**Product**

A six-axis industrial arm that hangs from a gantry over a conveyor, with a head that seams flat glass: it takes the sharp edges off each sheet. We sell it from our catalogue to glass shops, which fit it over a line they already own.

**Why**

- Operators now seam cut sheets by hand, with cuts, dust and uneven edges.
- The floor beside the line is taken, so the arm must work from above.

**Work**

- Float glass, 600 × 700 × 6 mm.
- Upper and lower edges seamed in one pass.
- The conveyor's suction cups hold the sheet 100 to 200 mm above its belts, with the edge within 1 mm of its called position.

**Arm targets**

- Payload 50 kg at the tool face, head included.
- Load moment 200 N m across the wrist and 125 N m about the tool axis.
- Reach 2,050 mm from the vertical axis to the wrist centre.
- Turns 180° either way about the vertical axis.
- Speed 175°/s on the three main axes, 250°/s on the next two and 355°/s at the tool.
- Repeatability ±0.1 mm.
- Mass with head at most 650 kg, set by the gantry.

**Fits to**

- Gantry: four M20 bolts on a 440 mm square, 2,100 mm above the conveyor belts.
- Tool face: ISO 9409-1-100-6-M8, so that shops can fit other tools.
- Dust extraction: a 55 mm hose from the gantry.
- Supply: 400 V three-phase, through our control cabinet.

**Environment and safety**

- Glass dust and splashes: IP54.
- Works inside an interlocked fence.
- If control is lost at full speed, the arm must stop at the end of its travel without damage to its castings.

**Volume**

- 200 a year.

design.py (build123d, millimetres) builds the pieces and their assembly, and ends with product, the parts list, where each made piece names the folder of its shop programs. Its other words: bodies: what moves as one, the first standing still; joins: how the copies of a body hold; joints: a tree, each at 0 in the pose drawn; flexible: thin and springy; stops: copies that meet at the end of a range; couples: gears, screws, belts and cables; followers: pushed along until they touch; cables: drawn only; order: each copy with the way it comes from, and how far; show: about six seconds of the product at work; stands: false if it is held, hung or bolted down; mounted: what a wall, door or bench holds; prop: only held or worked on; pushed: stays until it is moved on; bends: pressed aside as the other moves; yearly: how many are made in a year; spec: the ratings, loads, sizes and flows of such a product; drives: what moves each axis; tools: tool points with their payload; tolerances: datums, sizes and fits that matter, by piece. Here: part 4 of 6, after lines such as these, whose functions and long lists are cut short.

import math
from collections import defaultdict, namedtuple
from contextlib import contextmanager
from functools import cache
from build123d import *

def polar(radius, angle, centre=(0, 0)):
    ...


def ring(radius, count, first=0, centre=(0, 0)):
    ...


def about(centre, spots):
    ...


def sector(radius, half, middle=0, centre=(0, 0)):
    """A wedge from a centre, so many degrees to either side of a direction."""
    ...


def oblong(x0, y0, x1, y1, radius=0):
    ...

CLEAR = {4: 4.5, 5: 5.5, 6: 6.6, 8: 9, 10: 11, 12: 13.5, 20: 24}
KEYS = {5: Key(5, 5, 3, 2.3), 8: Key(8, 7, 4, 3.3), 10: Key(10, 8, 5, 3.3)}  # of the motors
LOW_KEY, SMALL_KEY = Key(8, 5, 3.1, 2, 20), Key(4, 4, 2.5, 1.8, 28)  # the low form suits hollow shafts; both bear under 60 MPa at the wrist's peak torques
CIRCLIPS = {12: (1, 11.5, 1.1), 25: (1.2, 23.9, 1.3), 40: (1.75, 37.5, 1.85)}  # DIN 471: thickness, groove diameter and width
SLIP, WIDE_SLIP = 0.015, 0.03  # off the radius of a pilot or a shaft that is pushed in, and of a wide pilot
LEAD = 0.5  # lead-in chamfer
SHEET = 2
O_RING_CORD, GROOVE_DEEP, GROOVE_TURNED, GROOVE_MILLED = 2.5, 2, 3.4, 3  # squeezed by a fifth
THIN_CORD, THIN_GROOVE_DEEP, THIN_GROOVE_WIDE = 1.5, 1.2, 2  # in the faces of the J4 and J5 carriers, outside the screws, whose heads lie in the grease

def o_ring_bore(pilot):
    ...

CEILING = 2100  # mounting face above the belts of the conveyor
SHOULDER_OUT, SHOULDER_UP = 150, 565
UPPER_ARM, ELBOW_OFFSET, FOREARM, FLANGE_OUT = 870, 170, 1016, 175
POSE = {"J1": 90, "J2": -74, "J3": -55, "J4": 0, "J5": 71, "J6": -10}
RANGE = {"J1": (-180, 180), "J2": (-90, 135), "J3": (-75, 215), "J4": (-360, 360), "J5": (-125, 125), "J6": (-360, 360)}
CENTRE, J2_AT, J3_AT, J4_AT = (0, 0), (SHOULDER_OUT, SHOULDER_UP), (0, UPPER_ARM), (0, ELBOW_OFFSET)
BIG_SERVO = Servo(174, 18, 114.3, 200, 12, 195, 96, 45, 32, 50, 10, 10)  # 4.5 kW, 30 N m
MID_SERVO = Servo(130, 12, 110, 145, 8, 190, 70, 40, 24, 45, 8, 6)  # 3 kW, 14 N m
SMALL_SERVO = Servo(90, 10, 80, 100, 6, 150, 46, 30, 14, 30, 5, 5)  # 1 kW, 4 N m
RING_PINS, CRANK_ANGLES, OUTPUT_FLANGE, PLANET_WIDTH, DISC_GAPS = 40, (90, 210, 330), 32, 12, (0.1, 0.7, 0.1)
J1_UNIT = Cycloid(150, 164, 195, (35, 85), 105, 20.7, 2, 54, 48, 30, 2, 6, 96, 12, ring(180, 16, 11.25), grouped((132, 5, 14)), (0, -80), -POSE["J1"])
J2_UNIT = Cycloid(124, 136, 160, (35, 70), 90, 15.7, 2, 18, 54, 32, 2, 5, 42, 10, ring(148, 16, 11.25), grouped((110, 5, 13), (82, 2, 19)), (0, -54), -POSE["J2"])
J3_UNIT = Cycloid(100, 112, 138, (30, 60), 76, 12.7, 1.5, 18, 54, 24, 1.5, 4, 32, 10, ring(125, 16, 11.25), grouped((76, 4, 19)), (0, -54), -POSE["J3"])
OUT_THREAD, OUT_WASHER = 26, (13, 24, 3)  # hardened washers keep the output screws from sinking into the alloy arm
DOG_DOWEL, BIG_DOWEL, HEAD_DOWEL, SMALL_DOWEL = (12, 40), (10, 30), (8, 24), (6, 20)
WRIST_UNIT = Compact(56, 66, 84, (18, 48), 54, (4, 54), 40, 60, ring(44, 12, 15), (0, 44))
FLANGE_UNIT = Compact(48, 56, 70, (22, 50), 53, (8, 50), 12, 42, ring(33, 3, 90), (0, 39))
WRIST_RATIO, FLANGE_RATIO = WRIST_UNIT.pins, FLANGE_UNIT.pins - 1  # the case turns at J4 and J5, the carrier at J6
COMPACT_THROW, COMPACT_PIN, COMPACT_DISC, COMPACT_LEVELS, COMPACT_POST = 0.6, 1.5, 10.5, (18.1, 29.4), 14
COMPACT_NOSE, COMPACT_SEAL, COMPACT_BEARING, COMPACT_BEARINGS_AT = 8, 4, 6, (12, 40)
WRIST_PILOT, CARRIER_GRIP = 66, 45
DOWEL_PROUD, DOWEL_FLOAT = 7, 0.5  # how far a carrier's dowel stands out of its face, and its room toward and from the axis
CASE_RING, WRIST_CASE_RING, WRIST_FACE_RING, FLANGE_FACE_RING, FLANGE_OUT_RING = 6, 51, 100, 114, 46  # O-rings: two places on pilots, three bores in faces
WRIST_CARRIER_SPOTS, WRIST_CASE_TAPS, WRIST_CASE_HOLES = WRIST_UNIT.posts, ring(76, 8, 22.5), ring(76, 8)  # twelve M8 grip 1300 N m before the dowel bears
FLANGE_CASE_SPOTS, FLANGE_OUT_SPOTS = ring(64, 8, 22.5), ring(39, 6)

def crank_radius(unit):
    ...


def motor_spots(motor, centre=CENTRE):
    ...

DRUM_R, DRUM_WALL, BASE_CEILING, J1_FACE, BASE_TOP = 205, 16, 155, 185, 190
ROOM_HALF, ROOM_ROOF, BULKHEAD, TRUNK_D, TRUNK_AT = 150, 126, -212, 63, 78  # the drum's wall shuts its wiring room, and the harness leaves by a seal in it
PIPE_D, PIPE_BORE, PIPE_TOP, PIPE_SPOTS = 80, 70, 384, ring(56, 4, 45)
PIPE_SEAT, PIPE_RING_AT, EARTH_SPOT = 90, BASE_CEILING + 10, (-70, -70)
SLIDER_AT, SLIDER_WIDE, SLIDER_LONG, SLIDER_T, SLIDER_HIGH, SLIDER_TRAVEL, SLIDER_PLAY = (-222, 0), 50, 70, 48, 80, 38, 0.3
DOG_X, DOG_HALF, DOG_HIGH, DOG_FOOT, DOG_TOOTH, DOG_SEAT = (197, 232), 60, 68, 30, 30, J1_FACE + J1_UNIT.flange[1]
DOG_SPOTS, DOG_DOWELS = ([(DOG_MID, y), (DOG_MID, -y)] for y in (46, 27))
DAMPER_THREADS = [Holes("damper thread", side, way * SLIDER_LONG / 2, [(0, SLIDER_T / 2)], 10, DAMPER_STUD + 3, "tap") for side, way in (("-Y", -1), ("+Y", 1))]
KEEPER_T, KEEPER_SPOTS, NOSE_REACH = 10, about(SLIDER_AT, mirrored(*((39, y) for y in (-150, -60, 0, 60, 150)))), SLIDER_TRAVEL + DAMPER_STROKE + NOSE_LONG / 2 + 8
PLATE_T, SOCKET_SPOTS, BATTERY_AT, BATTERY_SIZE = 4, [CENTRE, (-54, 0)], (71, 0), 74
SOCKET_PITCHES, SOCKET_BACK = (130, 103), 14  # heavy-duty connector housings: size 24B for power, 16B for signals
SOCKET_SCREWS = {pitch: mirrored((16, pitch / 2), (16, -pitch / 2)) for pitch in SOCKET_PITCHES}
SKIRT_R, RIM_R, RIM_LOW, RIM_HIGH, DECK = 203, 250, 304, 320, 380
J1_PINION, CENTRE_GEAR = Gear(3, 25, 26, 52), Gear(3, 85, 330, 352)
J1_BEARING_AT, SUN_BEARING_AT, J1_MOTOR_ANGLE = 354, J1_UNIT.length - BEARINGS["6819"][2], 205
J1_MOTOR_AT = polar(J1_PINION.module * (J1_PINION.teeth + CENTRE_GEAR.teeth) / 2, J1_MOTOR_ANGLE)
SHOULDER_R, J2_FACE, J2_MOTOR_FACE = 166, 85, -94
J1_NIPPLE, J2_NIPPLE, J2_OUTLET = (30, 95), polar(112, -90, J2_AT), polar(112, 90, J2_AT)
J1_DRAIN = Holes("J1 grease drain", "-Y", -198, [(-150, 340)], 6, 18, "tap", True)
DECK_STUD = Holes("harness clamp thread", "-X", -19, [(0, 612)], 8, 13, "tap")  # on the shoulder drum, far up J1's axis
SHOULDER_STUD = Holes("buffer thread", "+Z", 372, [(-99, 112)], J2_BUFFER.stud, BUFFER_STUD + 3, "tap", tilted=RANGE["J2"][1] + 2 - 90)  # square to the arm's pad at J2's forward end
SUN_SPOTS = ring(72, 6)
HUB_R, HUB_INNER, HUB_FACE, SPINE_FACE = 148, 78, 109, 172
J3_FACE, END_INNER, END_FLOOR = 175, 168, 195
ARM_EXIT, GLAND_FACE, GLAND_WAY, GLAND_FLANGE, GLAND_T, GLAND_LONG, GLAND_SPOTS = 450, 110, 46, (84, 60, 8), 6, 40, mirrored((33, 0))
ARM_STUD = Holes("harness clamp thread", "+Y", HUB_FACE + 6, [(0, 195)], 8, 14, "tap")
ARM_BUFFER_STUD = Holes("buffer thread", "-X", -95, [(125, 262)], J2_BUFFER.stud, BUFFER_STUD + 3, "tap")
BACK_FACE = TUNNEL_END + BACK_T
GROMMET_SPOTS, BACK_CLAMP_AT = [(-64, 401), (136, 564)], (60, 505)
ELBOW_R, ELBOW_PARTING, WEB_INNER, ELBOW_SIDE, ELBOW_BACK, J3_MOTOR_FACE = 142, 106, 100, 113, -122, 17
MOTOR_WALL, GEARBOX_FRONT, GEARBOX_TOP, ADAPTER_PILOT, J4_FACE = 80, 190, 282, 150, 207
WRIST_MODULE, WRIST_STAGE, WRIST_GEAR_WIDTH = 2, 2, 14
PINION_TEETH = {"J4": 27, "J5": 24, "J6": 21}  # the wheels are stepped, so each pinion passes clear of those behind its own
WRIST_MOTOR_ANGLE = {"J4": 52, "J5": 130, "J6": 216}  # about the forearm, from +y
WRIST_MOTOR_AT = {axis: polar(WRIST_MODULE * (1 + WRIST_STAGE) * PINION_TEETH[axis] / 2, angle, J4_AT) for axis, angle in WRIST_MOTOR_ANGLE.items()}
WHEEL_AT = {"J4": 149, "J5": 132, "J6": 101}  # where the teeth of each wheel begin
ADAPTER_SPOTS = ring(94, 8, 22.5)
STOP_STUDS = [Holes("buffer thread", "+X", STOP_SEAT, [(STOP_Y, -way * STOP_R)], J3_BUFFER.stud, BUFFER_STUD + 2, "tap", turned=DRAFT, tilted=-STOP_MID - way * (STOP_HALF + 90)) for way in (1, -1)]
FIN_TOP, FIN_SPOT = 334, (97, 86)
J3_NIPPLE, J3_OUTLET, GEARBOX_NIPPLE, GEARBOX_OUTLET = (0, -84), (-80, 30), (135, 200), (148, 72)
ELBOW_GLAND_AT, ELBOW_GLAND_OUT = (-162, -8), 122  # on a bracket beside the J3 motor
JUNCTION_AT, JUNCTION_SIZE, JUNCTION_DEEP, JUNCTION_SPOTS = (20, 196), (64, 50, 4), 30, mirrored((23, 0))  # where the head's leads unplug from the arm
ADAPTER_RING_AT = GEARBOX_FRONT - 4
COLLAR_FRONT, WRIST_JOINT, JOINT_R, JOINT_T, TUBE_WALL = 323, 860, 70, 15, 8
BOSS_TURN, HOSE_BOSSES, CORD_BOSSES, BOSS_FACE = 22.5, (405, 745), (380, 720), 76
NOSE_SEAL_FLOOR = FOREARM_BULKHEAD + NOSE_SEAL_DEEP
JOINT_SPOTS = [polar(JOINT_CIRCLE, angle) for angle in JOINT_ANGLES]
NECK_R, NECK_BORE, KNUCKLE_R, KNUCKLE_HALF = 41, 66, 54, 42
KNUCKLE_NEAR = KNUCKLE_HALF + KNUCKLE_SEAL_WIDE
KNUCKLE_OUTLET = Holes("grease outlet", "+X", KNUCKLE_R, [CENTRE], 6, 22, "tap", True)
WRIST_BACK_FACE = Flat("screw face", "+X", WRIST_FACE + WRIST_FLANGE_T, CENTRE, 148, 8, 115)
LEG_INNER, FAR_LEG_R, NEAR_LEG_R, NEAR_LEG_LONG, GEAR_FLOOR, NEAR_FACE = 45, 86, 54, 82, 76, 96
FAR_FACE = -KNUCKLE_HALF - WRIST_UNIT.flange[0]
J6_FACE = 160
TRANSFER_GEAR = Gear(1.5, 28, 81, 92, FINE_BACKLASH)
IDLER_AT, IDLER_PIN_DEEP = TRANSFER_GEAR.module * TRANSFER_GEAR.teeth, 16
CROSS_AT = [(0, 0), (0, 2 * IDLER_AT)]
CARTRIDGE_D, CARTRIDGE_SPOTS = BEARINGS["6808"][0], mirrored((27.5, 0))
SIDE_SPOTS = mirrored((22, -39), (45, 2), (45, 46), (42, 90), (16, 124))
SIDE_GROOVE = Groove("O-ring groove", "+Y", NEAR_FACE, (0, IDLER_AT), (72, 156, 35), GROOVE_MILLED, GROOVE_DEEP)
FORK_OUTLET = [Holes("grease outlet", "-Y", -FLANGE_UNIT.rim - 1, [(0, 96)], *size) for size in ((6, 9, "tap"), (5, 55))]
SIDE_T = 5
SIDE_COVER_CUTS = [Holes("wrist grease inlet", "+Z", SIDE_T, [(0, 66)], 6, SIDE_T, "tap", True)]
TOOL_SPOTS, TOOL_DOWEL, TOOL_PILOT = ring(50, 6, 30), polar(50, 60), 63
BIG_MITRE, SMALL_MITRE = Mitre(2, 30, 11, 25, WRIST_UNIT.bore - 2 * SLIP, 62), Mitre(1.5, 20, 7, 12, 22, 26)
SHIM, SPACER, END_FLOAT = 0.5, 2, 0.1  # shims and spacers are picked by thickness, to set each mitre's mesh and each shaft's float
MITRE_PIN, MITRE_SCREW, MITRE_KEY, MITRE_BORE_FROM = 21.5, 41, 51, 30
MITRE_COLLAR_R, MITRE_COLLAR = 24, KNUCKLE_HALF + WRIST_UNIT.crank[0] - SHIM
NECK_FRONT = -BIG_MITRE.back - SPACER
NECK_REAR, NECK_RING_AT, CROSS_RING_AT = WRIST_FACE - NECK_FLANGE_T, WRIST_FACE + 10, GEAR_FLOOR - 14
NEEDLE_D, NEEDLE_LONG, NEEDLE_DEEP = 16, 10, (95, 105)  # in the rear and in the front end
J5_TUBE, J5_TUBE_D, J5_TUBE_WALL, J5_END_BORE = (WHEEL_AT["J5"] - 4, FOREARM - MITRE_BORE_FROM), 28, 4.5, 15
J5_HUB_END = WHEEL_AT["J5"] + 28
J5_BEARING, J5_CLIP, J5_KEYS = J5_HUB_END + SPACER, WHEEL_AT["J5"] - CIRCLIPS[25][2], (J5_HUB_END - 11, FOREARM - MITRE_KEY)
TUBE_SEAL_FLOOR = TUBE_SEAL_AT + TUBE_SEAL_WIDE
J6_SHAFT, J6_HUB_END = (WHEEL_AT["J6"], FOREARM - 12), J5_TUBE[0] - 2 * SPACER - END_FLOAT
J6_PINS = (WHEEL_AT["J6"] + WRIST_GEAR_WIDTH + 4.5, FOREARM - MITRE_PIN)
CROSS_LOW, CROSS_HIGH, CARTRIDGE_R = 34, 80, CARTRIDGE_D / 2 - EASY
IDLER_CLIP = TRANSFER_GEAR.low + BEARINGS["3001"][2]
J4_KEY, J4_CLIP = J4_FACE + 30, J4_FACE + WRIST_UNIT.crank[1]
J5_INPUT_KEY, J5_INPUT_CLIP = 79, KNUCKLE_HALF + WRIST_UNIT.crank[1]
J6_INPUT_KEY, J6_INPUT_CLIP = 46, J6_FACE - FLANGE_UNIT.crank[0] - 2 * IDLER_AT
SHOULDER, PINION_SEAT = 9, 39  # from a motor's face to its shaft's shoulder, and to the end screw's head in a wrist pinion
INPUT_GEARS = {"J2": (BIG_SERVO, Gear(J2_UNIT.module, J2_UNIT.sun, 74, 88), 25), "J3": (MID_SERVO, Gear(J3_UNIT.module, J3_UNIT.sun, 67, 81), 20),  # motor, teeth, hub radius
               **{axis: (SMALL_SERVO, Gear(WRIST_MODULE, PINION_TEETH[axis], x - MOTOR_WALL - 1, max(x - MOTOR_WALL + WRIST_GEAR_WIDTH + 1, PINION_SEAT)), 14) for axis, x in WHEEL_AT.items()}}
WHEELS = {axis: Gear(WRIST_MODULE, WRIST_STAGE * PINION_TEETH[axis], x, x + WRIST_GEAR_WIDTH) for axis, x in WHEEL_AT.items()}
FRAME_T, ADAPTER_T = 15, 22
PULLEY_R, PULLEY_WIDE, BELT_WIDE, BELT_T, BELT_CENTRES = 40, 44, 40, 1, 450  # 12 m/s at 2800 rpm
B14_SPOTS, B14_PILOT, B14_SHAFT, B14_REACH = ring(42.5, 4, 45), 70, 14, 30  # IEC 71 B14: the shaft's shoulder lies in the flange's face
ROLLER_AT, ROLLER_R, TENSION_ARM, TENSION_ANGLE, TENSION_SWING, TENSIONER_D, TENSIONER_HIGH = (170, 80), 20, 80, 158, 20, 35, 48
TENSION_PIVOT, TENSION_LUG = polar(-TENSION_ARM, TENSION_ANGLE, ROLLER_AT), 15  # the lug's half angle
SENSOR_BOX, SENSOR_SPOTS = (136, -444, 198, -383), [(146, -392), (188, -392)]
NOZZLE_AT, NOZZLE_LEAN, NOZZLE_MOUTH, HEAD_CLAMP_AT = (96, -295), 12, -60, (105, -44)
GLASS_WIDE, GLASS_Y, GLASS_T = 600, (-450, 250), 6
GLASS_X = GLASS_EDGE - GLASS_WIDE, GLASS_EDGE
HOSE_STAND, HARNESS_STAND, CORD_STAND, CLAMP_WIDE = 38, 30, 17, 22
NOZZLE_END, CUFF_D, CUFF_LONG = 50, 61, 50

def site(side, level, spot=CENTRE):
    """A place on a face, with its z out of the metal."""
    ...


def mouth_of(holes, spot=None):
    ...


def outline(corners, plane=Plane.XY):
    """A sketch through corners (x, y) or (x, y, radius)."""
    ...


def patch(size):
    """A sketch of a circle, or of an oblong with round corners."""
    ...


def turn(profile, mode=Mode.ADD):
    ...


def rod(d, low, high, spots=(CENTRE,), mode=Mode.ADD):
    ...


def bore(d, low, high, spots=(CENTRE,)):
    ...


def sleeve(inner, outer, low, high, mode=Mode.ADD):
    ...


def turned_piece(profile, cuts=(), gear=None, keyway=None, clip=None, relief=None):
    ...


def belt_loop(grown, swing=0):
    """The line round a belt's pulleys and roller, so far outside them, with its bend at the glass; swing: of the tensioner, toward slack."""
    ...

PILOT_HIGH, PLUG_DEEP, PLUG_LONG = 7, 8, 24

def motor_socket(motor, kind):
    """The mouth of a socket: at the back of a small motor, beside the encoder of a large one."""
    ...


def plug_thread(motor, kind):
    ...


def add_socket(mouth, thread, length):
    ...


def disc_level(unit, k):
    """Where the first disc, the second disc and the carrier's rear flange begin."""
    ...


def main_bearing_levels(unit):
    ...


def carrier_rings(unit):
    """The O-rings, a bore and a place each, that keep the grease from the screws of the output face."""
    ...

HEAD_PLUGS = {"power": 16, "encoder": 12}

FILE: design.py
def make_hose_clip():
    with BuildPart() as part:
        sleeve(CUFF_D / 2 - 0.4, CUFF_D / 2 + 0.4, 0, 9)
        extrude(site("+Y", -10, (CUFF_D / 2 + 4, 4.5)) * patch(8.5), 22)  # worm
    return part.part


def make_base_socket(pitch):
    with BuildPart() as part:
        extrude(patch((43.4, pitch + 12.5, 4)), 4)
        extrude(patch((43, pitch - 9.5, 5)), 29)
        extrude(Pos(0, 0, 12) * patch((36, pitch - 17, 2)), 17, mode=Mode.SUBTRACT)
        extrude(Pos(0, 0, -SOCKET_BACK) * patch((33, pitch - 23, 2)), SOCKET_BACK + 27)  # insert
        bore(CLEAR[4], 0, 4, SOCKET_SCREWS[pitch])
    return part.part


def make_earth_lug():
    with BuildPart() as part:
        rod(12, 0, 1)
        extrude(outline(oblong(0, -3, 10, 3)), 1)
        extrude(site("+X", 9, (0, 3.5)) * patch(6.8), 14)
        bore(6.4, 0, 1)
    return part.part


CELL_SPOTS = ring(25.2, 4, 45)


def make_battery_box():
    with BuildPart() as part:
        extrude(patch((BATTERY_SIZE, BATTERY_SIZE, 3)), -62)
        extrude(patch((BATTERY_SIZE + 8, BATTERY_SIZE + 20, 5)), 4)
        bore(34.6, -57.5, 4, CELL_SPOTS)
        bore(CLEAR[4], 0, 4, [(0, 42), (0, -42)])
    return part.part


def make_battery_lid():
    with BuildPart() as part:
        extrude(Pos(0, 0, 4) * patch((BATTERY_SIZE + 8, BATTERY_SIZE + 20, 5)), 4)
        bore(CLEAR[4], 4, 8, [(0, 42), (0, -42)])
    return part.part


def make_cell():
    return turned_piece([(0, 0), (16.6, 0, 1), (16.6, 60, 1), (4.5, 60), (4.5, 61.5), (0, 61.5)])  # IEC R20


# ================================================================ bought: the head's units
BELT_MOTOR_SOCKETS, SENSOR_SOCKET = {"in": site("+Y", 115, (-25, -85)), "out": site("+X", 50, (90, -54))}, site("+X", SENSOR_BOX[2] + 2, (-413, 17))


def make_belt_motor_housing():
    """IEC 71 B14: z = 0 is the flange's face, the terminal box looks to +y."""
    with BuildPart() as part:
        turn([(0, -213), (69, -213, 10), (69, -155), (58, -155), (58, -22, 4), (52.5, -22), (52.5, 0), (B14_PILOT / 2 - SLIP, 0), (B14_PILOT / 2 - SLIP, 2.5), (30, 2.5), (30, -2), (0, -2)])
        extrude([Rot(0, 0, 15 * k) * outline(oblong(56, -1.5, 69, 1.5), Plane.XY.offset(-150)) for k in range(24)], 120)
        extrude(site("+Y", 50, (0, -85)) * patch((94, 94, 8)), 62)
        sleeve(22, 50, -213, -210, Mode.SUBTRACT)  # fan grille
        bore(17.06, -200, 2.5)
        bore(6, -13, 0, B14_SPOTS)
        for mouth in BELT_MOTOR_SOCKETS.values():
            add_socket(mouth, HEAD_PLUGS["power"], 4)
    return part.part


def make_belt_motor_shaft():
    with BuildPart() as part:
        turn([(0, -199.9), (8.5, -199.9), (8.5, 0), (B14_SHAFT / 2, 0), (B14_SHAFT / 2, B14_REACH, LEAD), (0, B14_REACH)])
        extrude(site("+X", B14_SHAFT / 2 - KEYS[5].in_shaft, (0, B14_REACH / 2)) * patch((5, 20, 2.49)), 5)
        bore(5, 17, B14_REACH)
    return part.part


def make_abrasive_belt():
    band = Face(belt_loop(BELT_T), [belt_loop(0)])
    with BuildPart() as part:
        extrude(band, BELT_WIDE / 2, both=True)
    return part.part


def make_tensioner_body():
    with BuildPart() as part:
        rod(TENSIONER_D, 0, TENSIONER_HIGH)
        extrude(outline(sector(TENSIONER_D, TENSION_LUG + TENSION_SWING), Plane.XY.offset(TENSIONER_HIGH)), -4, mode=Mode.SUBTRACT)  # its flanks stop the arm
        bore(8, 0, 14)
        bore(12.06, 20, TENSIONER_HIGH)
        bore(20.06, 20, TENSIONER_HIGH - 6)  # room of the spring
    return part.part


def make_tensioner_arm():
    with BuildPart() as part:
        extrude(Pos(TENSION_ARM / 2, 0, TENSIONER_HIGH + 0.1) * patch((TENSION_ARM + 24, 24, 11.99)), 5)
        rod(12, 20.1, TENSIONER_HIGH + 1)
        extrude(outline(sector(TENSIONER_D / 2, TENSION_LUG), Plane.XY.offset(TENSIONER_HIGH + 1)), -4.5)  # stop lug
        rod(20, 20.1, TENSIONER_HIGH - 6.1)
        rod(10, 1, TENSIONER_HIGH + 1, [(TENSION_ARM, 0)])
        for low, high in ((1, 2.9), (PULLEY_WIDE + 3.1, TENSIONER_HIGH + 10)):  # the roller's collar and nut
            rod(16, low, high, [(TENSION_ARM, 0)])
    return part.part


def make_tensioner_roller():
    return turned_piece([(5.03, 3), (ROLLER_R, 3, LEAD), (ROLLER_R, PULLEY_WIDE + 3, LEAD), (5.03, PULLEY_WIDE + 3)])


def make_glass_sheet():
    with BuildPart() as part:
        extrude(patch((GLASS_X[1] - GLASS_X[0], GLASS_Y[1] - GLASS_Y[0], 2)), GLASS_T)
    return part.part


def make_lifting_cup():
    high = GLASS.position.Z
    return turned_piece([(0, -high), (30, -high), (30, -80, 2), (10, -80), (10, -30), (65, -30, 2), (65, -8), (75, 0), (0, 0)])


def make_glass_sensor():
    with BuildPart() as part:
        extrude(outline(oblong(*SENSOR_BOX, 8)), 28)
        fillet(part.faces().sort_by(Axis.Z)[-1].edges(), 2)
        bore(CLEAR[6], 0, 28, SENSOR_SPOTS)
        bore(11, 18, 28, SENSOR_SPOTS)
        add_socket(SENSOR_SOCKET, HEAD_PLUGS["encoder"], 3)
    return part.part


TURRET = Pos(0, 0, CEILING) * Rot(180, 0, 0)
BASE = TURRET * Rot(0, 0, -POSE["J1"])
ARM = TURRET * Pos(SHOULDER_OUT, 0, SHOULDER_UP) * Rot(0, POSE["J2"], 0)
ELBOW = ARM * Pos(0, 0, UPPER_ARM) * Rot(0, -POSE["J3"], 0)
LINE = ELBOW * site("+X", 0, J4_AT)  # z along the forearm's shafts
TUBE = ELBOW * Pos(0, 0, ELBOW_OFFSET) * Rot(BOSS_TURN, 0, 0)
WRIST = ELBOW * Pos(FOREARM, 0, ELBOW_OFFSET)
FORK = WRIST * Rot(0, 90 - POSE["J5"], 0)
TOOL = FORK * Pos(0, 0, FLANGE_OUT) * Rot(0, 0, POSE["J6"])
HEAD = TOOL * Rot(180, 0, 0)
FRONT = HEAD * site("-Y", -FRAME_T / 2)
FLIP = Rot(180, 0, 0)
X, Y, Z = (1, 0, 0), (0, 1, 0), (0, 0, 1)

# ================================================================ where each copy goes, in the order of assembly
PLACES, BODIES = defaultdict(list), defaultdict(list, base=[])
JOINS, JOINTS, STOPS, COUPLES, ORDER, MOTORS, SCREWS, O_RINGS = [], [], [], [], [[]], {}, {}, {}
RING_SUNK = GROOVE_DEEP - O_RING_CORD / 2  # the middle of an O-ring under the face that holds it


def up(z):
    return Pos(0, 0, z)


def spin(angle):
    return Rot(0, 0, angle)


def point(place, *at):
    return [round(v, 3) for v in (place * Pos(*at or (0, 0, 0))).position]


def heading(place, *way):
    return [round(v, 6) for v in ((place * Pos(*way or (0, 0, 1))).position - place.position).normalized()]


def meshed(angle, teeth, mate_teeth, toward):
    """How a gear stands that meshes, in the direction toward, with one that stands at angle."""
    return toward + 180 + 180 / mate_teeth - (angle - toward) * teeth / mate_teeth


def nearest(angle, wanted, teeth):
    """The same stand of a gear, whole teeth further on, that comes nearest to the wanted angle."""
    return angle + round((wanted - angle) * teeth / 360) * 360 / teeth


def copy(piece, body, place):
    PLACES[piece].append(place)
    BODIES[body].append(f"{piece}-{len(PLACES[piece])}")
    return BODIES[body][-1]


def put(names, way=None, travel=40):
    """A step: the copies come in along the z of way, from its + side, or from its - side if travel is negative."""
    ORDER[-1].append({"put": names, **({"from": heading(way, 0, 0, travel), "travel": abs(travel)} if way and ORDER[-1] else {})})
    return names


def fit(piece, body, place, travel=40, way=None, pressed=None):
    name = put([copy(piece, body, place)], way or place, travel)[0]
    if pressed:
        JOINS.append([name, pressed, "press"])
    return name


@contextmanager
def aside(name, way, travel):
    ORDER.append([])
    yield
    steps = ORDER.pop()
    ORDER[-1].append({"group": name, "steps": steps})
    put([f"@{name}"], way, travel)


def screws(d, length, body, frame, side="+Z", level=0, spots=(CENTRE,), sunk=0):
    SCREWS[f"Screw M{d}x{length}"] = (d, length)
    return put([copy(f"Screw M{d}x{length}", body, frame * site(side, level, spot)) for spot in spots], frame * site(side, level), length + sunk + 2)


def bearing(size, place, inner, outer, travel=40, on=None, into=None):
    rings = put([copy(f"Bearing {size} inner ring", inner, place), copy(f"Bearing {size} outer ring", outer, place)], place, travel)
    JOINS.extend([name, seat, "press"] for name, seat in zip(rings, (on, into)) if seat)
    return rings


def key(size, body, place, d, z):
    return fit(f"Key {size.width}x{size.length}", body, place * site("+X", d / 2 - size.in_shaft, (0, z)), 10)


def dowels(size, body, face, spots, into, travel=30):
    """Dowels that stand half in either side of a face."""
    names = put([copy("Dowel {}x{}".format(*size), body, face * Pos(*spot, -size[1] / 2)) for spot in spots], face, travel)
    JOINS.extend([name, into, "press"] for name in names)


def carrier_dowel(size, body, face, spot, carrier):
    """Pressed in on the bench, with the carrier's back on the anvil."""
    fit("Dowel {}x{}".format(*size), body, face * Pos(*spot, -DOWEL_PROUD), -30, pressed=carrier)


def output_screws(length, level, spots):
    put([copy("Washer 13x24", "upper arm", ARM * site("+Y", level, spot)) for spot in spots], ARM * site("+Y", level), 70)
    screws(12, length, "upper arm", ARM, "+Y", level + OUT_WASHER[2], spots)


def cross_pin(body, place, z, hub):
    return fit("Cross pin", body, place * site("+X", -11, (0, z)), 24, pressed=hub)


def set_screw(body, place, z):
    return fit("Set screw", body, place * site("-X", -20.5, (0, z)), 10)


def o_ring(d, body, place, travel=20, cord=O_RING_CORD):
    O_RINGS[d] = cord
    fit(f"O-ring {d}", body, place, travel)


def hinge(name, on, place, moves=None, **more):
    travel = {"range": [end - POSE[name] for end in RANGE[name]]} if name in RANGE else {}
    JOINTS.append({"name": name, "type": "hinge", "on": on, "moves": moves or name, "at": point(place), "axis": heading(place), **travel, **more})


def couple(follows, drive, ratio, *between, **more):
    COUPLES.append({"follows": follows, "drive": drive, "ratio": ratio, "between": list(between), **more})


def cycloid(axis, unit, case_body, case_place, carrier_body, place):
    """A main reducer: each crank turns once for every ring pin that passes, and the discs swing without turning."""
    name = f"{axis} reducer"
    case = copy(f"{name} case", case_body, case_place)
    parts = [case, copy(f"{name} carrier", carrier_body, place), copy(f"{name} seal", case_body, place * up(12))]
    parts += [copy(f"{name} main bearing", case_body, place * up(z)) for z in main_bearing_levels(unit)]
    spots, cranks = ring(crank_radius(unit), 3, CRANK_ANGLES[0]), []
    for k, spot in enumerate(spots, 1):
        cranks.append(copy(f"{name} crank", f"{axis} crank {k}", place * Pos(*spot)))
        hinge(f"{axis} crank {k}", carrier_body, place * Pos(*spot, 20))
    for k, way in enumerate((1, -1)):
        seat = Pos(way * unit.throw, 0, disc_level(unit, k) + k * unit.disc) * Rot(0, 180 * k, 0)
        parts.append(copy(f"{name} disc", f"{axis} disc {k + 1}", place * seat))
        hinge(f"{axis} disc {k + 1}", f"{axis} crank 1", place * Pos(*spots[0]) * Pos(way * unit.throw, 0, disc_level(unit, k) + unit.disc / 2))
        couple(f"{axis} disc {k + 1}", axis, -RING_PINS, parts[-1], parts[axis == "J2"], unit=True)
    for k, crank in enumerate(cranks, 1):
        couple(f"{axis} crank {k}", f"{axis} disc 1", -1, crank, parts[-2], unit=True)
    if unit is J1_UNIT:  # the sun's bearing lies under the planets, and comes fitted
        parts += [copy(f"Bearing 6819 {side} ring", body, place * up(SUN_BEARING_AT)) for side, body in (("inner", "J1 centre gear"), ("outer", carrier_body))]
    with aside(name, place, -150):
        put(parts + cranks)
        carrier_dowel(BIG_DOWEL, carrier_body, place, unit.dowel, parts[1])
        o_ring(o_ring_bore(2 * unit.body), case_body, place * up(unit.flange[1] + CASE_RING))
        for d, spot in carrier_rings(unit):
            o_ring(d, carrier_body, place * Pos(*spot, RING_SUNK), -10)
    screws(unit.case_screw, unit.flange[1] - unit.flange[0] + 20, case_body, case_place, "-Z", unit.flange[0], unit.case_spots)
    return cranks[0]


def compact(axis, size, ratio, place, case, carrier, crank):
    """A wrist reducer; case, carrier and crank are each a body and the angle at which the part stands."""
    parts = [copy(f"{size} reducer {part}", body, place * spin(angle)) for part, (body, angle) in (("case", case), ("carrier", carrier), ("crank", crank))]
    for k, z in enumerate(COMPACT_LEVELS):
        eccentric = place * Pos(*polar(COMPACT_THROW, crank[1] + 180 * k), z + COMPACT_DISC / 2)
        parts.append(copy(f"{size} reducer disc", f"{axis} disc {k + 1}", eccentric * spin(carrier[1]) * Rot(0, 180 * k, 0) * up(-COMPACT_DISC / 2)))
        hinge(f"{axis} disc {k + 1}", crank[0], eccentric)
        couple(f"{axis} disc {k + 1}", axis, ratio, parts[-1], parts[axis == "J6"], unit=True)
    parts += [copy(f"{size} reducer main bearing", case[0], place * up(z)) for z in COMPACT_BEARINGS_AT] + [copy(f"{size} reducer seal", case[0], place * up(COMPACT_NOSE))]
    with aside(f"{axis} reducer and rings", place, 80):
        put(parts)
        unit = WRIST_UNIT if size == "Wrist" else FLANGE_UNIT
        carrier_dowel(SMALL_DOWEL, carrier[0], place * spin(carrier[1]), unit.dowel, parts[1])
        if unit is WRIST_UNIT:
            o_ring(o_ring_bore(2 * WRIST_UNIT.body), case[0], place * up(WRIST_CASE_RING))
            o_ring(WRIST_FACE_RING, carrier[0], place * up(THIN_GROOVE_DEEP - THIN_CORD / 2), -10, THIN_CORD)
        else:
            o_ring(FLANGE_FACE_RING, case[0], place * up(FLANGE_UNIT.flange[1] - RING_SUNK))
            o_ring(FLANGE_OUT_RING, carrier[0], place * up(RING_SUNK), -10)
    return parts[1:4]


def servo(axis, size, motor, body, place, gear, angle, seat, end_screw, flange_screw):
    """A motor with its gear, built aside and screwed on, and its two plugs."""
    rotor, shaft = f"{axis} rotor", place * spin(angle)
    with aside(f"{axis} motor", place, -100):
        parts = [copy(f"{size} servo {part}", body, place) for part in ("stator", "case", "brake", "encoder cap", "encoder board")] + [copy(f"{size} servo rotor", rotor, shaft)]
        put(parts)
        o_ring(o_ring_bore(motor.pilot), body, place * up(PILOT_HIGH / 2), 60)
        pinion = fit(gear, rotor, shaft, 60)
        if axis == "J1":
            fit("Washer 10x40", rotor, shaft * up(J1_PINION.high))
        screws(motor.end_screw, end_screw, rotor, shaft, "+Z", seat)
    screws(motor.screw, flange_screw, body, place, "-Z", -motor.flange, motor_spots(motor))
    ends = {kind: place * motor_socket(motor, kind) for kind in ("power", "encoder")}
    for kind, mouth in ends.items():
        fit(f"Plug M{plug_thread(motor, kind)}", body, mouth, 12)
    hinge(rotor, body, place)
    MOTORS[axis] = {"by": [parts[0], parts[-1]], "body": body, **ends}
    return pinion


def nipple(body, place):
    fit("Grease nipple", body, place, 10)


# ---------------------------------------------------------------- the harness's clamps, and its runs between them
def stop(body, frame, at, way):
    return [body, point(frame, *at), heading(frame, *way)]


def clamped(body, clamp, stand=HARNESS_STAND, half=CLAMP_WIDE / 2 + 1):
    return [stop(body, clamp, (x, 0, stand), X) for x in (-half, half)]


def bundled(stops, across=X):
    """The body and the cross-section at each stop of a bundle that runs without twist."""
    route, u = [], Vector(across)
    for (body, at, way), (_, _, before) in zip(stops, stops[:1] + stops):
        way, before = Vector(way), Vector(before)
        u -= (way + before) * (u.dot(way) / (1 + way.dot(before)))
        route.append((body, Location(Plane(at, x_dir=u, z_dir=way))))
    return route


def section_at(route, place):
    return min((section for _, section in route), key=lambda section: (section.position - place.position).length) * up(1)

def lead_clamp(size, body, foot, route, travel=15, insert=None):
    """A clamp, shut on a slit rubber insert that grips each lead."""
    section = section_at(route, foot * Pos(-CLAMP_WIDE / 2, 0, 0))
    shell = copy(f"{size} clamp", body, foot)
    with aside(shell.lower(), foot, travel):
        put([shell])
        JOINS.append([shell, fit(f"{insert or size} insert", body, section, 30), "clamp"])


def gland(body, foot, section):
    shell = copy("Conduit gland", body, foot)
    with aside(shell.lower(), foot, 15):
        put([shell])
        JOINS.append([shell, fit("Harness insert", body, section, -30, foot), "clamp"])
    screws(6, 16, body, foot, "+Z", GLAND_T, GLAND_SPOTS)


TRUNK_SEAL, BACK_CLAMP = BASE * Pos(BULKHEAD + CLAMP_WIDE / 2 + 1, 0, TRUNK_AT), TURRET * site("+Y", BACK_FACE, BACK_CLAMP_AT) * spin(-40)
DECK_CLAMP, ROOT_CLAMP = TURRET * mouth_of(DECK_STUD) * spin(-90), ARM * mouth_of(ARM_STUD) * spin(-90)
CONDUIT_FOOT = ELBOW * site("-Y", J3_MOTOR_FACE)
ARM_GLAND, ELBOW_GLAND = ARM * site("-Y", GLAND_FACE, (0, ARM_EXIT)), CONDUIT_FOOT * Pos(*ELBOW_GLAND_AT, ELBOW_GLAND_OUT)
FIN_CLAMP, HEAD_CLAMP = ELBOW * site("+Z", FIN_TOP, FIN_SPOT), HEAD * site("+Y", FRAME_T / 2, HEAD_CLAMP_AT) * spin(25)
CORD_CLAMPS = [TUBE * site("+Z", BOSS_FACE, (x, 0)) for x in CORD_BOSSES]
JUNCTION = ELBOW * site("-Y", ELBOW_BACK - SHEET, JUNCTION_AT)
# All leads are torsion cable for 360 degrees a metre either way, laid straight at the middle of each range. For J1 they lie loose in the pipe and twist over 0.7 m,
# from the base's seal to the clamp on the shoulder: 257 degrees a metre. For J2 they twist over 0.38 m. For J3 the conduit is 1100 long between its glands,
# which come 620 apart at most: it bends no tighter than R 148, 3.5 diameters, and stays clear of the elbow. The leads are drawn untwisted in the pose at work
TRUNK_RUN = bundled([*clamped("base", TRUNK_SEAL, 0), stop("base", BASE, (-85, 0, TRUNK_AT - 8), X), stop("base", BASE, (0, 0, BASE_CEILING), Z), stop("turret", TURRET, (0, 0, PIPE_TOP - 14), Z)])
DECK_RUN = bundled([*clamped("turret", DECK_CLAMP), stop("turret", TURRET, (-45, -17, 665), (0.25, -1, 1)), stop("turret", TURRET, (-34, -58, 682), (0.3, -1, 0))])
CONDUIT = [
    *(stop("upper arm", ARM_GLAND, (0, 0, z), Z) for z in (CLAMP_WIDE + 1, GLAND_LONG)),
    stop("upper arm", ARM, (-5, -203, 477), (-0.05, -1, 0.3)), stop("upper arm", ARM, (-34, -414, 638), (-0.2, -0.5, 1)), stop("elbow", ARM, (-80, -388, 893), (-0.2, 0.8, 1)),
    *(stop("elbow", ELBOW_GLAND, (0, 0, z), (0, 0, -1)) for z in (GLAND_LONG, CLAMP_WIDE + 1))]
ARM_STOPS = [
    stop("turret", TURRET, (-40, 45, 420), (-0.62, 0.78, 0.05)), stop("turret", TURRET, (-64, 130, 406), (-0.1, 1, -0.12)), stop("turret", TURRET, (-68, 224, 398), Y),
    stop("turret", BACK_CLAMP, (-118, 0, HARNESS_STAND), X), *clamped("turret", BACK_CLAMP), stop("turret", TURRET, (136, 239, 563), (0.35, -1, 0.15)),
    stop("upper arm", ARM, (0, SPINE_FACE + 10, 0), (0, -1, 0)), stop("upper arm", ARM, (0, 136, 46), Z), *clamped("upper arm", ROOT_CLAMP),
    stop("upper arm", ARM, (0, 188, ARM_EXIT - 60), Z), *(stop("upper arm", ARM_GLAND, (0, 0, z), Z) for z in (-20, -1)), *CONDUIT, stop("elbow", ELBOW_GLAND, (0, 0, -GLAND_T), (0, 0, -1))]
ARM_RUN = bundled(ARM_STOPS)
J3_RUN = bundled([*ARM_STOPS, stop("elbow", ELBOW, (-147, -52, 34), (0.35, 0, 1)), stop("elbow", ELBOW, (-132, -98, 74), (0, -1, 0))])
WRIST_RUN = bundled([*ARM_STOPS, stop("elbow", ELBOW, (-164, -2, 95), Z)])
# The hose and the head's leads run outside the wrist. The leads have a loop behind the forearm for J4 and one round the fork for J5 and J6;
# while they are fitted, the controller's limits keep J4 within a quarter turn and J6 within a half turn either way.
HEAD_RUN = bundled([
    stop("elbow", ELBOW, (26, -94, 310), Y), stop("elbow", ELBOW, (28, 14, 314), (0, 1, 0.45)), *clamped("elbow", FIN_CLAMP, CORD_STAND),
    stop("elbow", ELBOW, (225, 20, 292), (0.6, -1, -0.5)), stop("elbow", ELBOW, (222, -108, 218), (0, -0.7, -0.7)), stop("forearm", ELBOW, (270, -142, 184), X),
    stop("forearm", ELBOW, (320, -92, 226), (0.15, 0.8, 0.6)),
    *clamped("forearm", CORD_CLAMPS[0], CORD_STAND), *(stop("forearm", TUBE, (x, -24, 70), X) for x in (490, 610)), *clamped("forearm", CORD_CLAMPS[1], CORD_STAND),
    stop("forearm", WRIST, (-205, -72, 30), (1, -0.5, -1)), stop("wrist", FORK, (0, -130, -122), X), stop("wrist", FORK, (125, -90, 20), (0.1, 0.3, 1)),
    stop("flange", HEAD, (70, 56, 20), (-0.1, -0.5, -1)), *clamped("flange", HEAD_CLAMP, CORD_STAND), stop("flange", HEAD, (180, -4, -62), (0.8, -0.8, 0))], heading(ELBOW, *X))

# ---------------------------------------------------------------- J1
hinge("J1", "base", TURRET * up(J1_FACE + 30), "turret")
fit("Base", "base", BASE)
SLIDER = BASE * Pos(*SLIDER_AT, BASE_TOP - SLIDER_T - SLIDER_PLAY / 2)
with aside("stop slider", SLIDER, 60):
    fit("Stop slider", "J1 stop", SLIDER)
    for way, seat in zip((-1, 1), DAMPER_THREADS):
        STOPS.append({"joint": "J1 stop", "at": way * SLIDER_TRAVEL, "between": [fit("Crash damper", "J1 stop", SLIDER * mouth_of(seat), 15), "Base-1"]})
fit("Stop keeper", "base", BASE * up(BASE_TOP))
put([copy("Sunk screw", "base", BASE * Pos(*spot, BASE_TOP + KEEPER_T)) for spot in KEEPER_SPOTS], BASE, 35)
JOINTS.append({"name": "J1 stop", "type": "slide", "on": "base", "moves": "J1 stop", "at": point(SLIDER, 0, 0, SLIDER_T / 2), "axis": heading(BASE, *Y), "range": [-SLIDER_TRAVEL, SLIDER_TRAVEL]})
SUN_TURN = meshed(0, J1_UNIT.planet, J1_UNIT.sun, 270) - POSE["J1"]
with aside("turret", TURRET, 60):
    fit("Turret", "turret", TURRET)
    fit("Pipe seal", "turret", TURRET * up(DECK) * FLIP, 120, pressed="Turret-1")
    with aside("centre gear", TURRET, -120):
        fit("J1 centre gear", "J1 centre gear", TURRET * spin(SUN_TURN))
        fit("J1 sun sleeve", "J1 centre gear", TURRET * up(J1_FACE) * spin(SUN_TURN), -40)
        screws(8, 25, "J1 centre gear", TURRET * spin(SUN_TURN), "+Z", CENTRE_GEAR.high - 10, SUN_SPOTS)
        bearing("6820", TURRET * up(J1_BEARING_AT), "J1 centre gear", "turret", on="J1 centre gear-1")
    j1_crank = cycloid("J1", J1_UNIT, "turret", TURRET * up(J1_FACE), "base", BASE * up(J1_FACE))
    dowels(DOG_DOWEL, "turret", TURRET * up(DOG_SEAT), DOG_DOWELS, "Turret-1", -30)
    fit("Stop dog", "turret", TURRET, -60)
    screws(12, 50, "turret", TURRET, "-Z", DOG_SEAT - DOG_FOOT, DOG_SPOTS)
screws(12, 50, "base", BASE, "-Z", BASE_CEILING, J1_UNIT.out_spots)
with aside("cable pipe", BASE, -400):
    fit("Cable pipe", "base", BASE)
    o_ring(o_ring_bore(PIPE_SEAT), "base", BASE * up(PIPE_RING_AT), 230)
screws(6, 16, "base", BASE, "-Z", BASE_CEILING - 6, PIPE_SPOTS)
for mouth in (site("-Z", BASE_CEILING - 6), site("+Z", PIPE_TOP)):
    fit("Pipe bush", "base", BASE * mouth, 15, pressed="Cable pipe-1")
EARTH = BASE * site("-Z", BASE_CEILING, EARTH_SPOT) * spin(180)
fit("Earth lug", "base", EARTH, 170)
screws(6, 12, "base", EARTH, "+Z", 1)
hinge("J1 centre gear", "turret", TURRET * up(J1_BEARING_AT + 6))
j1_pinion = servo("J1", "Large", BIG_SERVO, "turret", TURRET * site("-Z", DECK, J1_MOTOR_AT), "J1 pinion",
                  -meshed(SUN_TURN, CENTRE_GEAR.teeth, J1_PINION.teeth, J1_MOTOR_ANGLE), J1_PINION.high + 4, 25, 30)
couple("J1 centre gear", "J1 crank 1", -J1_UNIT.planet / J1_UNIT.sun - 1 / RING_PINS, "J1 sun sleeve-1", j1_crank, unit=True)
couple("J1 rotor", "J1 centre gear", CENTRE_GEAR.teeth / J1_PINION.teeth, j1_pinion, "J1 centre gear-1")

# ---------------------------------------------------------------- J2
hinge("J2", "turret", ARM * site("+Y", J2_FACE - 30), "upper arm")
j2_crank = cycloid("J2", J2_UNIT, "turret", TURRET * site("-Y", J2_FACE, J2_AT), "upper arm", ARM * site("-Y", J2_FACE))
fit("Upper arm", "upper arm", ARM, 8, ARM * site("+Y", 0))
output_screws(50, HUB_FACE, J2_UNIT.out_spots)
fit("Shoulder buffer", "turret", TURRET * mouth_of(SHOULDER_STUD), 30)
fit("Shoulder buffer", "upper arm", ARM * mouth_of(ARM_BUFFER_STUD), 15)
j2_gear = servo("J2", "Large", BIG_SERVO, "turret", TURRET * site("+Y", J2_MOTOR_FACE, J2_AT) * spin(90), "J2 input gear",
                POSE["J2"] - 90 - meshed(0, J2_UNIT.planet, J2_UNIT.sun, 270), INPUT_GEARS["J2"][1].high, 60, 35)
couple("J2 rotor", "J2 crank 1", J2_UNIT.planet / J2_UNIT.sun + 1 / RING_PINS, j2_gear, j2_crank)

# ---------------------------------------------------------------- J3
hinge("J3", "upper arm", ELBOW * site("-Y", J3_FACE - 30), "elbow")
with aside("elbow", ELBOW * site("-Y", 0), 40):
    fit("Elbow housing", "elbow", ELBOW)
    j3_crank = cycloid("J3", J3_UNIT, "elbow", ELBOW * site("-Y", J3_FACE), "upper arm", ARM * site("-Y", J3_FACE, J3_AT))
    for stud in STOP_STUDS:
        fit("Stop buffer", "elbow", ELBOW * mouth_of(stud), 15)
output_screws(45, END_FLOOR, about(J3_AT, J3_UNIT.out_spots))
j3_gear = servo("J3", "Medium", MID_SERVO, "elbow", ELBOW * site("+Y", J3_MOTOR_FACE) * spin(180), "J3 input gear",
                POSE["J3"] - 180 - meshed(0, J3_UNIT.planet, J3_UNIT.sun, 270), INPUT_GEARS["J3"][1].high, 50, 30)
couple("J3 rotor", "J3 crank 1", J3_UNIT.planet / J3_UNIT.sun + 1 / RING_PINS, j3_gear, j3_crank)

# ---------------------------------------------------------------- J4, the forearm and its shafts
hinge("J4", "elbow", LINE * up(J4_FACE + 30), "forearm")
hinge("J4 tube", "elbow", LINE * up(J4_FACE + 30))
# The J5 tube runs in the J4 tube and the neck cartridge, and the J6 shaft in the J5 tube; their turns are counted from the elbow, where their motors sit
hinge("J5 tube", "elbow", LINE * up(J5_BEARING + 3))
hinge("J6 shaft", "elbow", LINE * up(J5_TUBE[0] + 6))
NECK, PINIONS, J4_TURN = LINE * up(FOREARM), WRIST * site("-X", 0), nearest(0, WRIST_RATIO * BOSS_TURN, WHEELS["J4"].teeth)
with aside("forearm", LINE, 120):
    fit("J4 adapter", "elbow", LINE)
    o_ring(o_ring_bore(ADAPTER_PILOT), "elbow", LINE * up(ADAPTER_RING_AT), -20)
    _, j4_crank, j4_disc = compact("J4", "Wrist", -WRIST_RATIO, LINE * up(J4_FACE), ("forearm", BOSS_TURN), ("elbow", 0), ("J4 tube", J4_TURN))
    screws(8, 60, "elbow", LINE, "+Z", J4_FACE + CARRIER_GRIP, WRIST_CARRIER_SPOTS)
    with aside("J4 drive tube", LINE, -100):
        fit("J4 drive tube", "J4 tube", LINE * spin(J4_TURN))
        fit("Tube seal", "J4 tube", LINE * up(TUBE_SEAL_FLOOR) * FLIP, pressed="J4 drive tube-1")
        key(LOW_KEY, "J4 tube", LINE * spin(J4_TURN), WRIST_UNIT.bore, J4_KEY)
    fit("Circlip 40", "J4 tube", LINE * up(J4_CLIP), 20)
    with aside("forearm and seal", LINE, 40):
        fit("Forearm", "forearm", TUBE)
        fit("Nose seal", "forearm", LINE * up(NOSE_SEAL_FLOOR) * FLIP, pressed="Forearm-1")
    screws(6, 80, "forearm", TUBE, "+X", COLLAR_FRONT, WRIST_CASE_TAPS)
    with aside("long shafts", LINE, 800):
        fit("J5 drive tube", "J5 tube", LINE)
        rear_end = fit("J5 rear end", "J5 tube", LINE, -40, pressed="J5 drive tube-1")
        front_end = fit("J5 front end", "J5 tube", LINE, 40, pressed="J5 drive tube-1")
        for behind, ahead in (NEEDLE_DEEP, (NEEDLE_LONG, NEEDLE_LONG)):  # a stepped mandrel sets each cup, and the room between them is packed with grease
            fit("Needle bearing", "J5 tube", LINE * up(J5_TUBE[0] + behind - NEEDLE_LONG), -behind - 10, pressed=rear_end)
            fit("Needle bearing", "J5 tube", LINE * up(J5_TUBE[1] - ahead), ahead + 10, pressed=front_end)
        bearing("6005-2RS", NECK * up(NECK_REAR), "J5 tube", "forearm", 150, front_end)
        fit("Neck sleeve", "J5 tube", NECK, 130)
        with aside("neck cartridge", LINE, 150):
            fit("Neck cartridge", "forearm", NECK)
            o_ring(o_ring_bore(NECK_BORE), "forearm", NECK * up(NECK_RING_AT), 110)
        bearing("6005-2RS", NECK * up(NECK_FRONT - 12), "J5 tube", "forearm", 60, front_end)
        fit("Support ring", "J5 tube", NECK * up(NECK_FRONT))
        key(LOW_KEY, "J5 tube", LINE, BIG_MITRE.bore, J5_KEYS[1])
        j5_mitre = fit("Large mitre gear", "J5 tube", PINIONS, -40)
        set_screw("J5 tube", PINIONS, MITRE_SCREW)
        with aside("J6 drive shaft", LINE, 920):
            fit("J6 drive shaft", "J6 shaft", LINE)
            j6_mitre = fit("Small mitre gear", "J6 shaft", PINIONS, -30)
            cross_pin("J6 shaft", PINIONS, MITRE_PIN, j6_mitre)
            fit("Setting washer", "J6 shaft", LINE * up(J5_TUBE[1] + SPACER), -910)
            fit("Thrust washer", "J6 shaft", LINE * up(J5_TUBE[1]), -910)
    bearing("6805", LINE * up(J5_BEARING), "J5 tube", "J4 tube", -80, rear_end)
    fit("Support ring", "J5 tube", LINE * up(J5_HUB_END), -70)
    ORDER[-1][-1] = {"put": [key(LOW_KEY, "J5 tube", LINE, BIG_MITRE.bore, J5_KEYS[0])],  # along the tube into the J4 wheel's mouth, then down
                     "path": [[round(far * v, 3) for v in heading(LINE, *way)] for far, way in ((4, (1, 0, 0)), (70, (0, 0, -1)))]}
    fit("J5 wheel", "J5 tube", LINE, -70)
    fit("Circlip 25", "J5 tube", LINE * up(WHEEL_AT["J5"] - CIRCLIPS[25][0]), -40)
    fit("Thrust washer", "J6 shaft", LINE * up(J5_TUBE[0] - SPACER), -40)
    fit("Setting washer", "J6 shaft", LINE * up(J6_HUB_END), -40)
    fit("J6 wheel", "J6 shaft", LINE, -40)
    cross_pin("J6 shaft", LINE, J6_PINS[0], "J6 wheel-1")
    fit("Wrist housing", "forearm", WRIST, 170, LINE)
    screws(6, 25, "forearm", WRIST, "+X", WRIST_BACK_FACE.level, JOINT_SPOTS)
screws(8, 25, "elbow", LINE, "+Z", GEARBOX_FRONT + 11, ADAPTER_SPOTS)
couple("J4 tube", "J4 disc 1", -1, j4_crank, j4_disc, unit=True)

# ---------------------------------------------------------------- J5
hinge("J5", "forearm", WRIST * site("-Y", FAR_FACE - 10), "wrist")
hinge("J5 input", "forearm", WRIST * site("-Y", FAR_FACE - 10))
bearing("6808", WRIST * site("+Y", KNUCKLE_HALF - 7), "wrist", "forearm", 20, into="Wrist housing-1")
fit("Knuckle seal", "forearm", WRIST * site("-Y", KNUCKLE_NEAR), -20, pressed="Wrist housing-1")
fit("Wrist fork", "wrist", FORK, 150)
FAR, CASE_TURN = WRIST * site("-Y", 0), POSE["J5"] - 90 + 22.5
J5_TURN = nearest(180 / BIG_MITRE.teeth, WRIST_RATIO * CASE_TURN, BIG_MITRE.teeth)
with aside("J5 reducer", FAR, 70):
    _, j5_crank, j5_disc = compact("J5", "Wrist", -WRIST_RATIO, FAR * up(KNUCKLE_HALF), ("wrist", CASE_TURN), ("forearm", 0), ("J5 input", J5_TURN))
    with aside("J5 input", FAR, -80):
        fit("J5 input shaft", "J5 input", FAR * spin(J5_TURN))
        key(LOW_KEY, "J5 input", FAR * spin(J5_TURN), BIG_MITRE.bore, MITRE_KEY)
        j5_wheel = fit("Large mitre gear", "J5 input", FAR * spin(J5_TURN), -40)
        set_screw("J5 input", FAR * spin(J5_TURN), MITRE_SCREW)
        fit("Shim ring", "J5 input", FAR * up(MITRE_COLLAR), 70)
        key(LOW_KEY, "J5 input", FAR * spin(J5_TURN), WRIST_UNIT.bore, J5_INPUT_KEY)
    fit("Circlip 40", "J5 input", FAR * up(J5_INPUT_CLIP), 10)
screws(8, 60, "forearm", FAR, "+Z", KNUCKLE_HALF + CARRIER_GRIP, WRIST_CARRIER_SPOTS)
CAP = FAR * up(KNUCKLE_HALF + WRIST_UNIT.flange[1]) * spin(CASE_TURN)
fit("J5 cap", "wrist", CAP)
screws(6, 50, "wrist", CAP, "+Z", 8, WRIST_CASE_HOLES)
couple("J5 input", "J5 disc 1", -1, j5_crank, j5_disc, unit=True)
couple("J5 tube", "J5 input", 1, j5_mitre, j5_wheel)  # the tube also turns once for each turn of J4

# ---------------------------------------------------------------- J6
hinge("J6", "wrist", FORK * up(J6_FACE - 30), "flange")
hinge("J6 input", "wrist", FORK * up(J6_FACE - 30))
CROSS_TURN, cross_mitres = 180 / SMALL_MITRE.teeth + POSE["J5"] - 90, []
for number, at in enumerate(CROSS_AT, 1):
    shaft_body, seat = f"cross shaft {number}", FORK * site("+Y", 0, at)
    with aside(shaft_body, seat, 100):
        shaft = fit("Cross shaft", shaft_body, seat * spin(CROSS_TURN))
        bearing("6001", seat * up(CROSS_HIGH - 8), shaft_body, "wrist", -80, shaft)
        fit("Cross sleeve", shaft_body, seat, -70)
        fit("Cross cartridge", "wrist", seat, -80)
        fit("Shim ring", "wrist", seat * up(GEAR_FLOOR), -70)
        o_ring(o_ring_bore(CARTRIDGE_D), "wrist", seat * up(CROSS_RING_AT), -60)
        bearing("6001", seat * up(CROSS_LOW), shaft_body, "wrist", -40, shaft)
        fit("Spacer sleeve", shaft_body, seat * up(SMALL_MITRE.back), -30)
        cross_mitres.append(fit("Small mitre gear", shaft_body, seat * spin(CROSS_TURN), -20))
        cross_pin(shaft_body, seat * spin(CROSS_TURN), MITRE_PIN, cross_mitres[-1])
    screws(4, 12, "wrist", seat, "+Z", CROSS_HIGH, CARTRIDGE_SPOTS)
    hinge(shaft_body, "wrist", seat * up(GEAR_FLOOR))
IDLER = FORK * site("+Y", 0, (0, IDLER_AT))
fit("Idler pin", "wrist", IDLER, pressed="Wrist fork-1")
with aside("idler gear", IDLER, 30):
    fit("Idler gear", "idler gear", IDLER * spin(meshed(CROSS_TURN, TRANSFER_GEAR.teeth, TRANSFER_GEAR.teeth, -90)))
    bearing("3001", IDLER * up(TRANSFER_GEAR.low), "wrist", "idler gear", -20, into="Idler gear-1")
fit("Circlip 12", "wrist", IDLER * up(IDLER_CLIP), 10)
hinge("idler gear", "wrist", IDLER * up(TRANSFER_GEAR.low + 6))
fit("Cover O-ring", "wrist", FORK * site("+Y", NEAR_FACE - RING_SUNK, SIDE_GROOVE.spot), 10)
fit("Wrist side cover", "wrist", FORK * site("-Y", NEAR_FACE + SIDE_T), -20)
screws(5, 12, "wrist", FORK, "+Y", NEAR_FACE + SIDE_T, SIDE_SPOTS)
nipple("wrist", FORK * site("+Y", NEAR_FACE + SIDE_T, SIDE_COVER_CUTS[0].spots[0]))
J6_TURN = nearest(180 / SMALL_MITRE.teeth - CROSS_TURN, -FLANGE_RATIO * POSE["J6"], SMALL_MITRE.teeth)
SPINDLE = FORK * up(2 * IDLER_AT) * spin(J6_TURN)
with aside("J6 reducer", FORK, 50):
    j6_carrier, j6_crank, _ = compact("J6", "Flange", -FLANGE_UNIT.pins, FORK * site("-Z", J6_FACE), ("wrist", 0), ("flange", -POSE["J6"]), ("J6 input", -J6_TURN))
    with aside("J6 input", FORK, -60):
        fit("J6 input shaft", "J6 input", SPINDLE)
        key(SMALL_KEY, "J6 input", SPINDLE, FLANGE_UNIT.bore, J6_INPUT_KEY)
        j6_wheel = fit("Small mitre gear", "J6 input", SPINDLE, -20)
        cross_pin("J6 input", SPINDLE, MITRE_PIN, j6_wheel)
    fit("Circlip 12", "J6 input", SPINDLE * up(J6_INPUT_CLIP), 15)
screws(5, 40, "wrist", FORK, "+Z", J6_FACE - FLANGE_UNIT.flange[0], FLANGE_CASE_SPOTS)
with aside("tool flange", TOOL, 40):
    fit("Tool flange", "flange", TOOL)
    fit("Dowel", "flange", TOOL * Pos(*TOOL_DOWEL, -8), 20, pressed="Tool flange-1")
screws(6, 20, "flange", TOOL, "+Z", -7, FLANGE_OUT_SPOTS)
couple("J6 input", "J6", -FLANGE_RATIO, j6_crank, j6_carrier, unit=True)
couple("cross shaft 2", "J6 input", -1, cross_mitres[1], j6_wheel)
couple("idler gear", "cross shaft 2", -1, "Idler gear-1", "Cross shaft-2")
couple("cross shaft 1", "idler gear", -1, "Cross shaft-1", "Idler gear-1")
couple("J6 shaft", "cross shaft 1", 1, j6_mitre, cross_mitres[0])  # the shaft also turns once for each turn of J4 and of J5

# ---------------------------------------------------------------- the wrist's motors
# The wrist is a differential: the controller adds J4's angle to that of the J5 tube, and J4's and J5's to that of the J6 shaft.
for axis, shaft_body, wheel in (("J4", "J4 tube", "J4 drive tube-1"), ("J5", "J5 tube", "J5 wheel-1"), ("J6", "J6 shaft", "J6 wheel-1")):
    pinion = servo(axis, "Small", SMALL_SERVO, "elbow", ELBOW * site("+X", MOTOR_WALL, WRIST_MOTOR_AT[axis]), f"{axis} pinion",
                   meshed(0, WHEELS[axis].teeth, PINION_TEETH[axis], WRIST_MOTOR_ANGLE[axis]), PINION_SEAT, 20, 20)
    couple(f"{axis} rotor", shaft_body, -WRIST_STAGE, pinion, wheel)

# ---------------------------------------------------------------- grease inlets and outlets, connectors, batteries, covers and clamps
# The leads are drawn in and plugged before the connector plate and the covers go on, and the grease is pumped in last
nipple("turret", TURRET * site("+Z", DECK, J1_NIPPLE))
nipple("turret", TURRET * site("-Y", J2_MOTOR_FACE, J2_NIPPLE))
nipple("elbow", ELBOW * site("-Y", J3_MOTOR_FACE, J3_NIPPLE))
nipple("elbow", ELBOW * site("-Y", ELBOW_BACK, GEARBOX_NIPPLE))
for link, outlet in (("turret", TURRET * mouth_of(J1_DRAIN)), ("turret", TURRET * site("-Y", J2_MOTOR_FACE, J2_OUTLET)), ("elbow", ELBOW * site("-Y", J3_MOTOR_FACE, J3_OUTLET)),
                     ("elbow", ELBOW * site("-Y", ELBOW_BACK, GEARBOX_OUTLET)), ("forearm", WRIST * mouth_of(KNUCKLE_OUTLET)), ("wrist", FORK * mouth_of(FORK_OUTLET[0]))):
    fit("Grease plug", link, outlet * up(-0.5), 10)
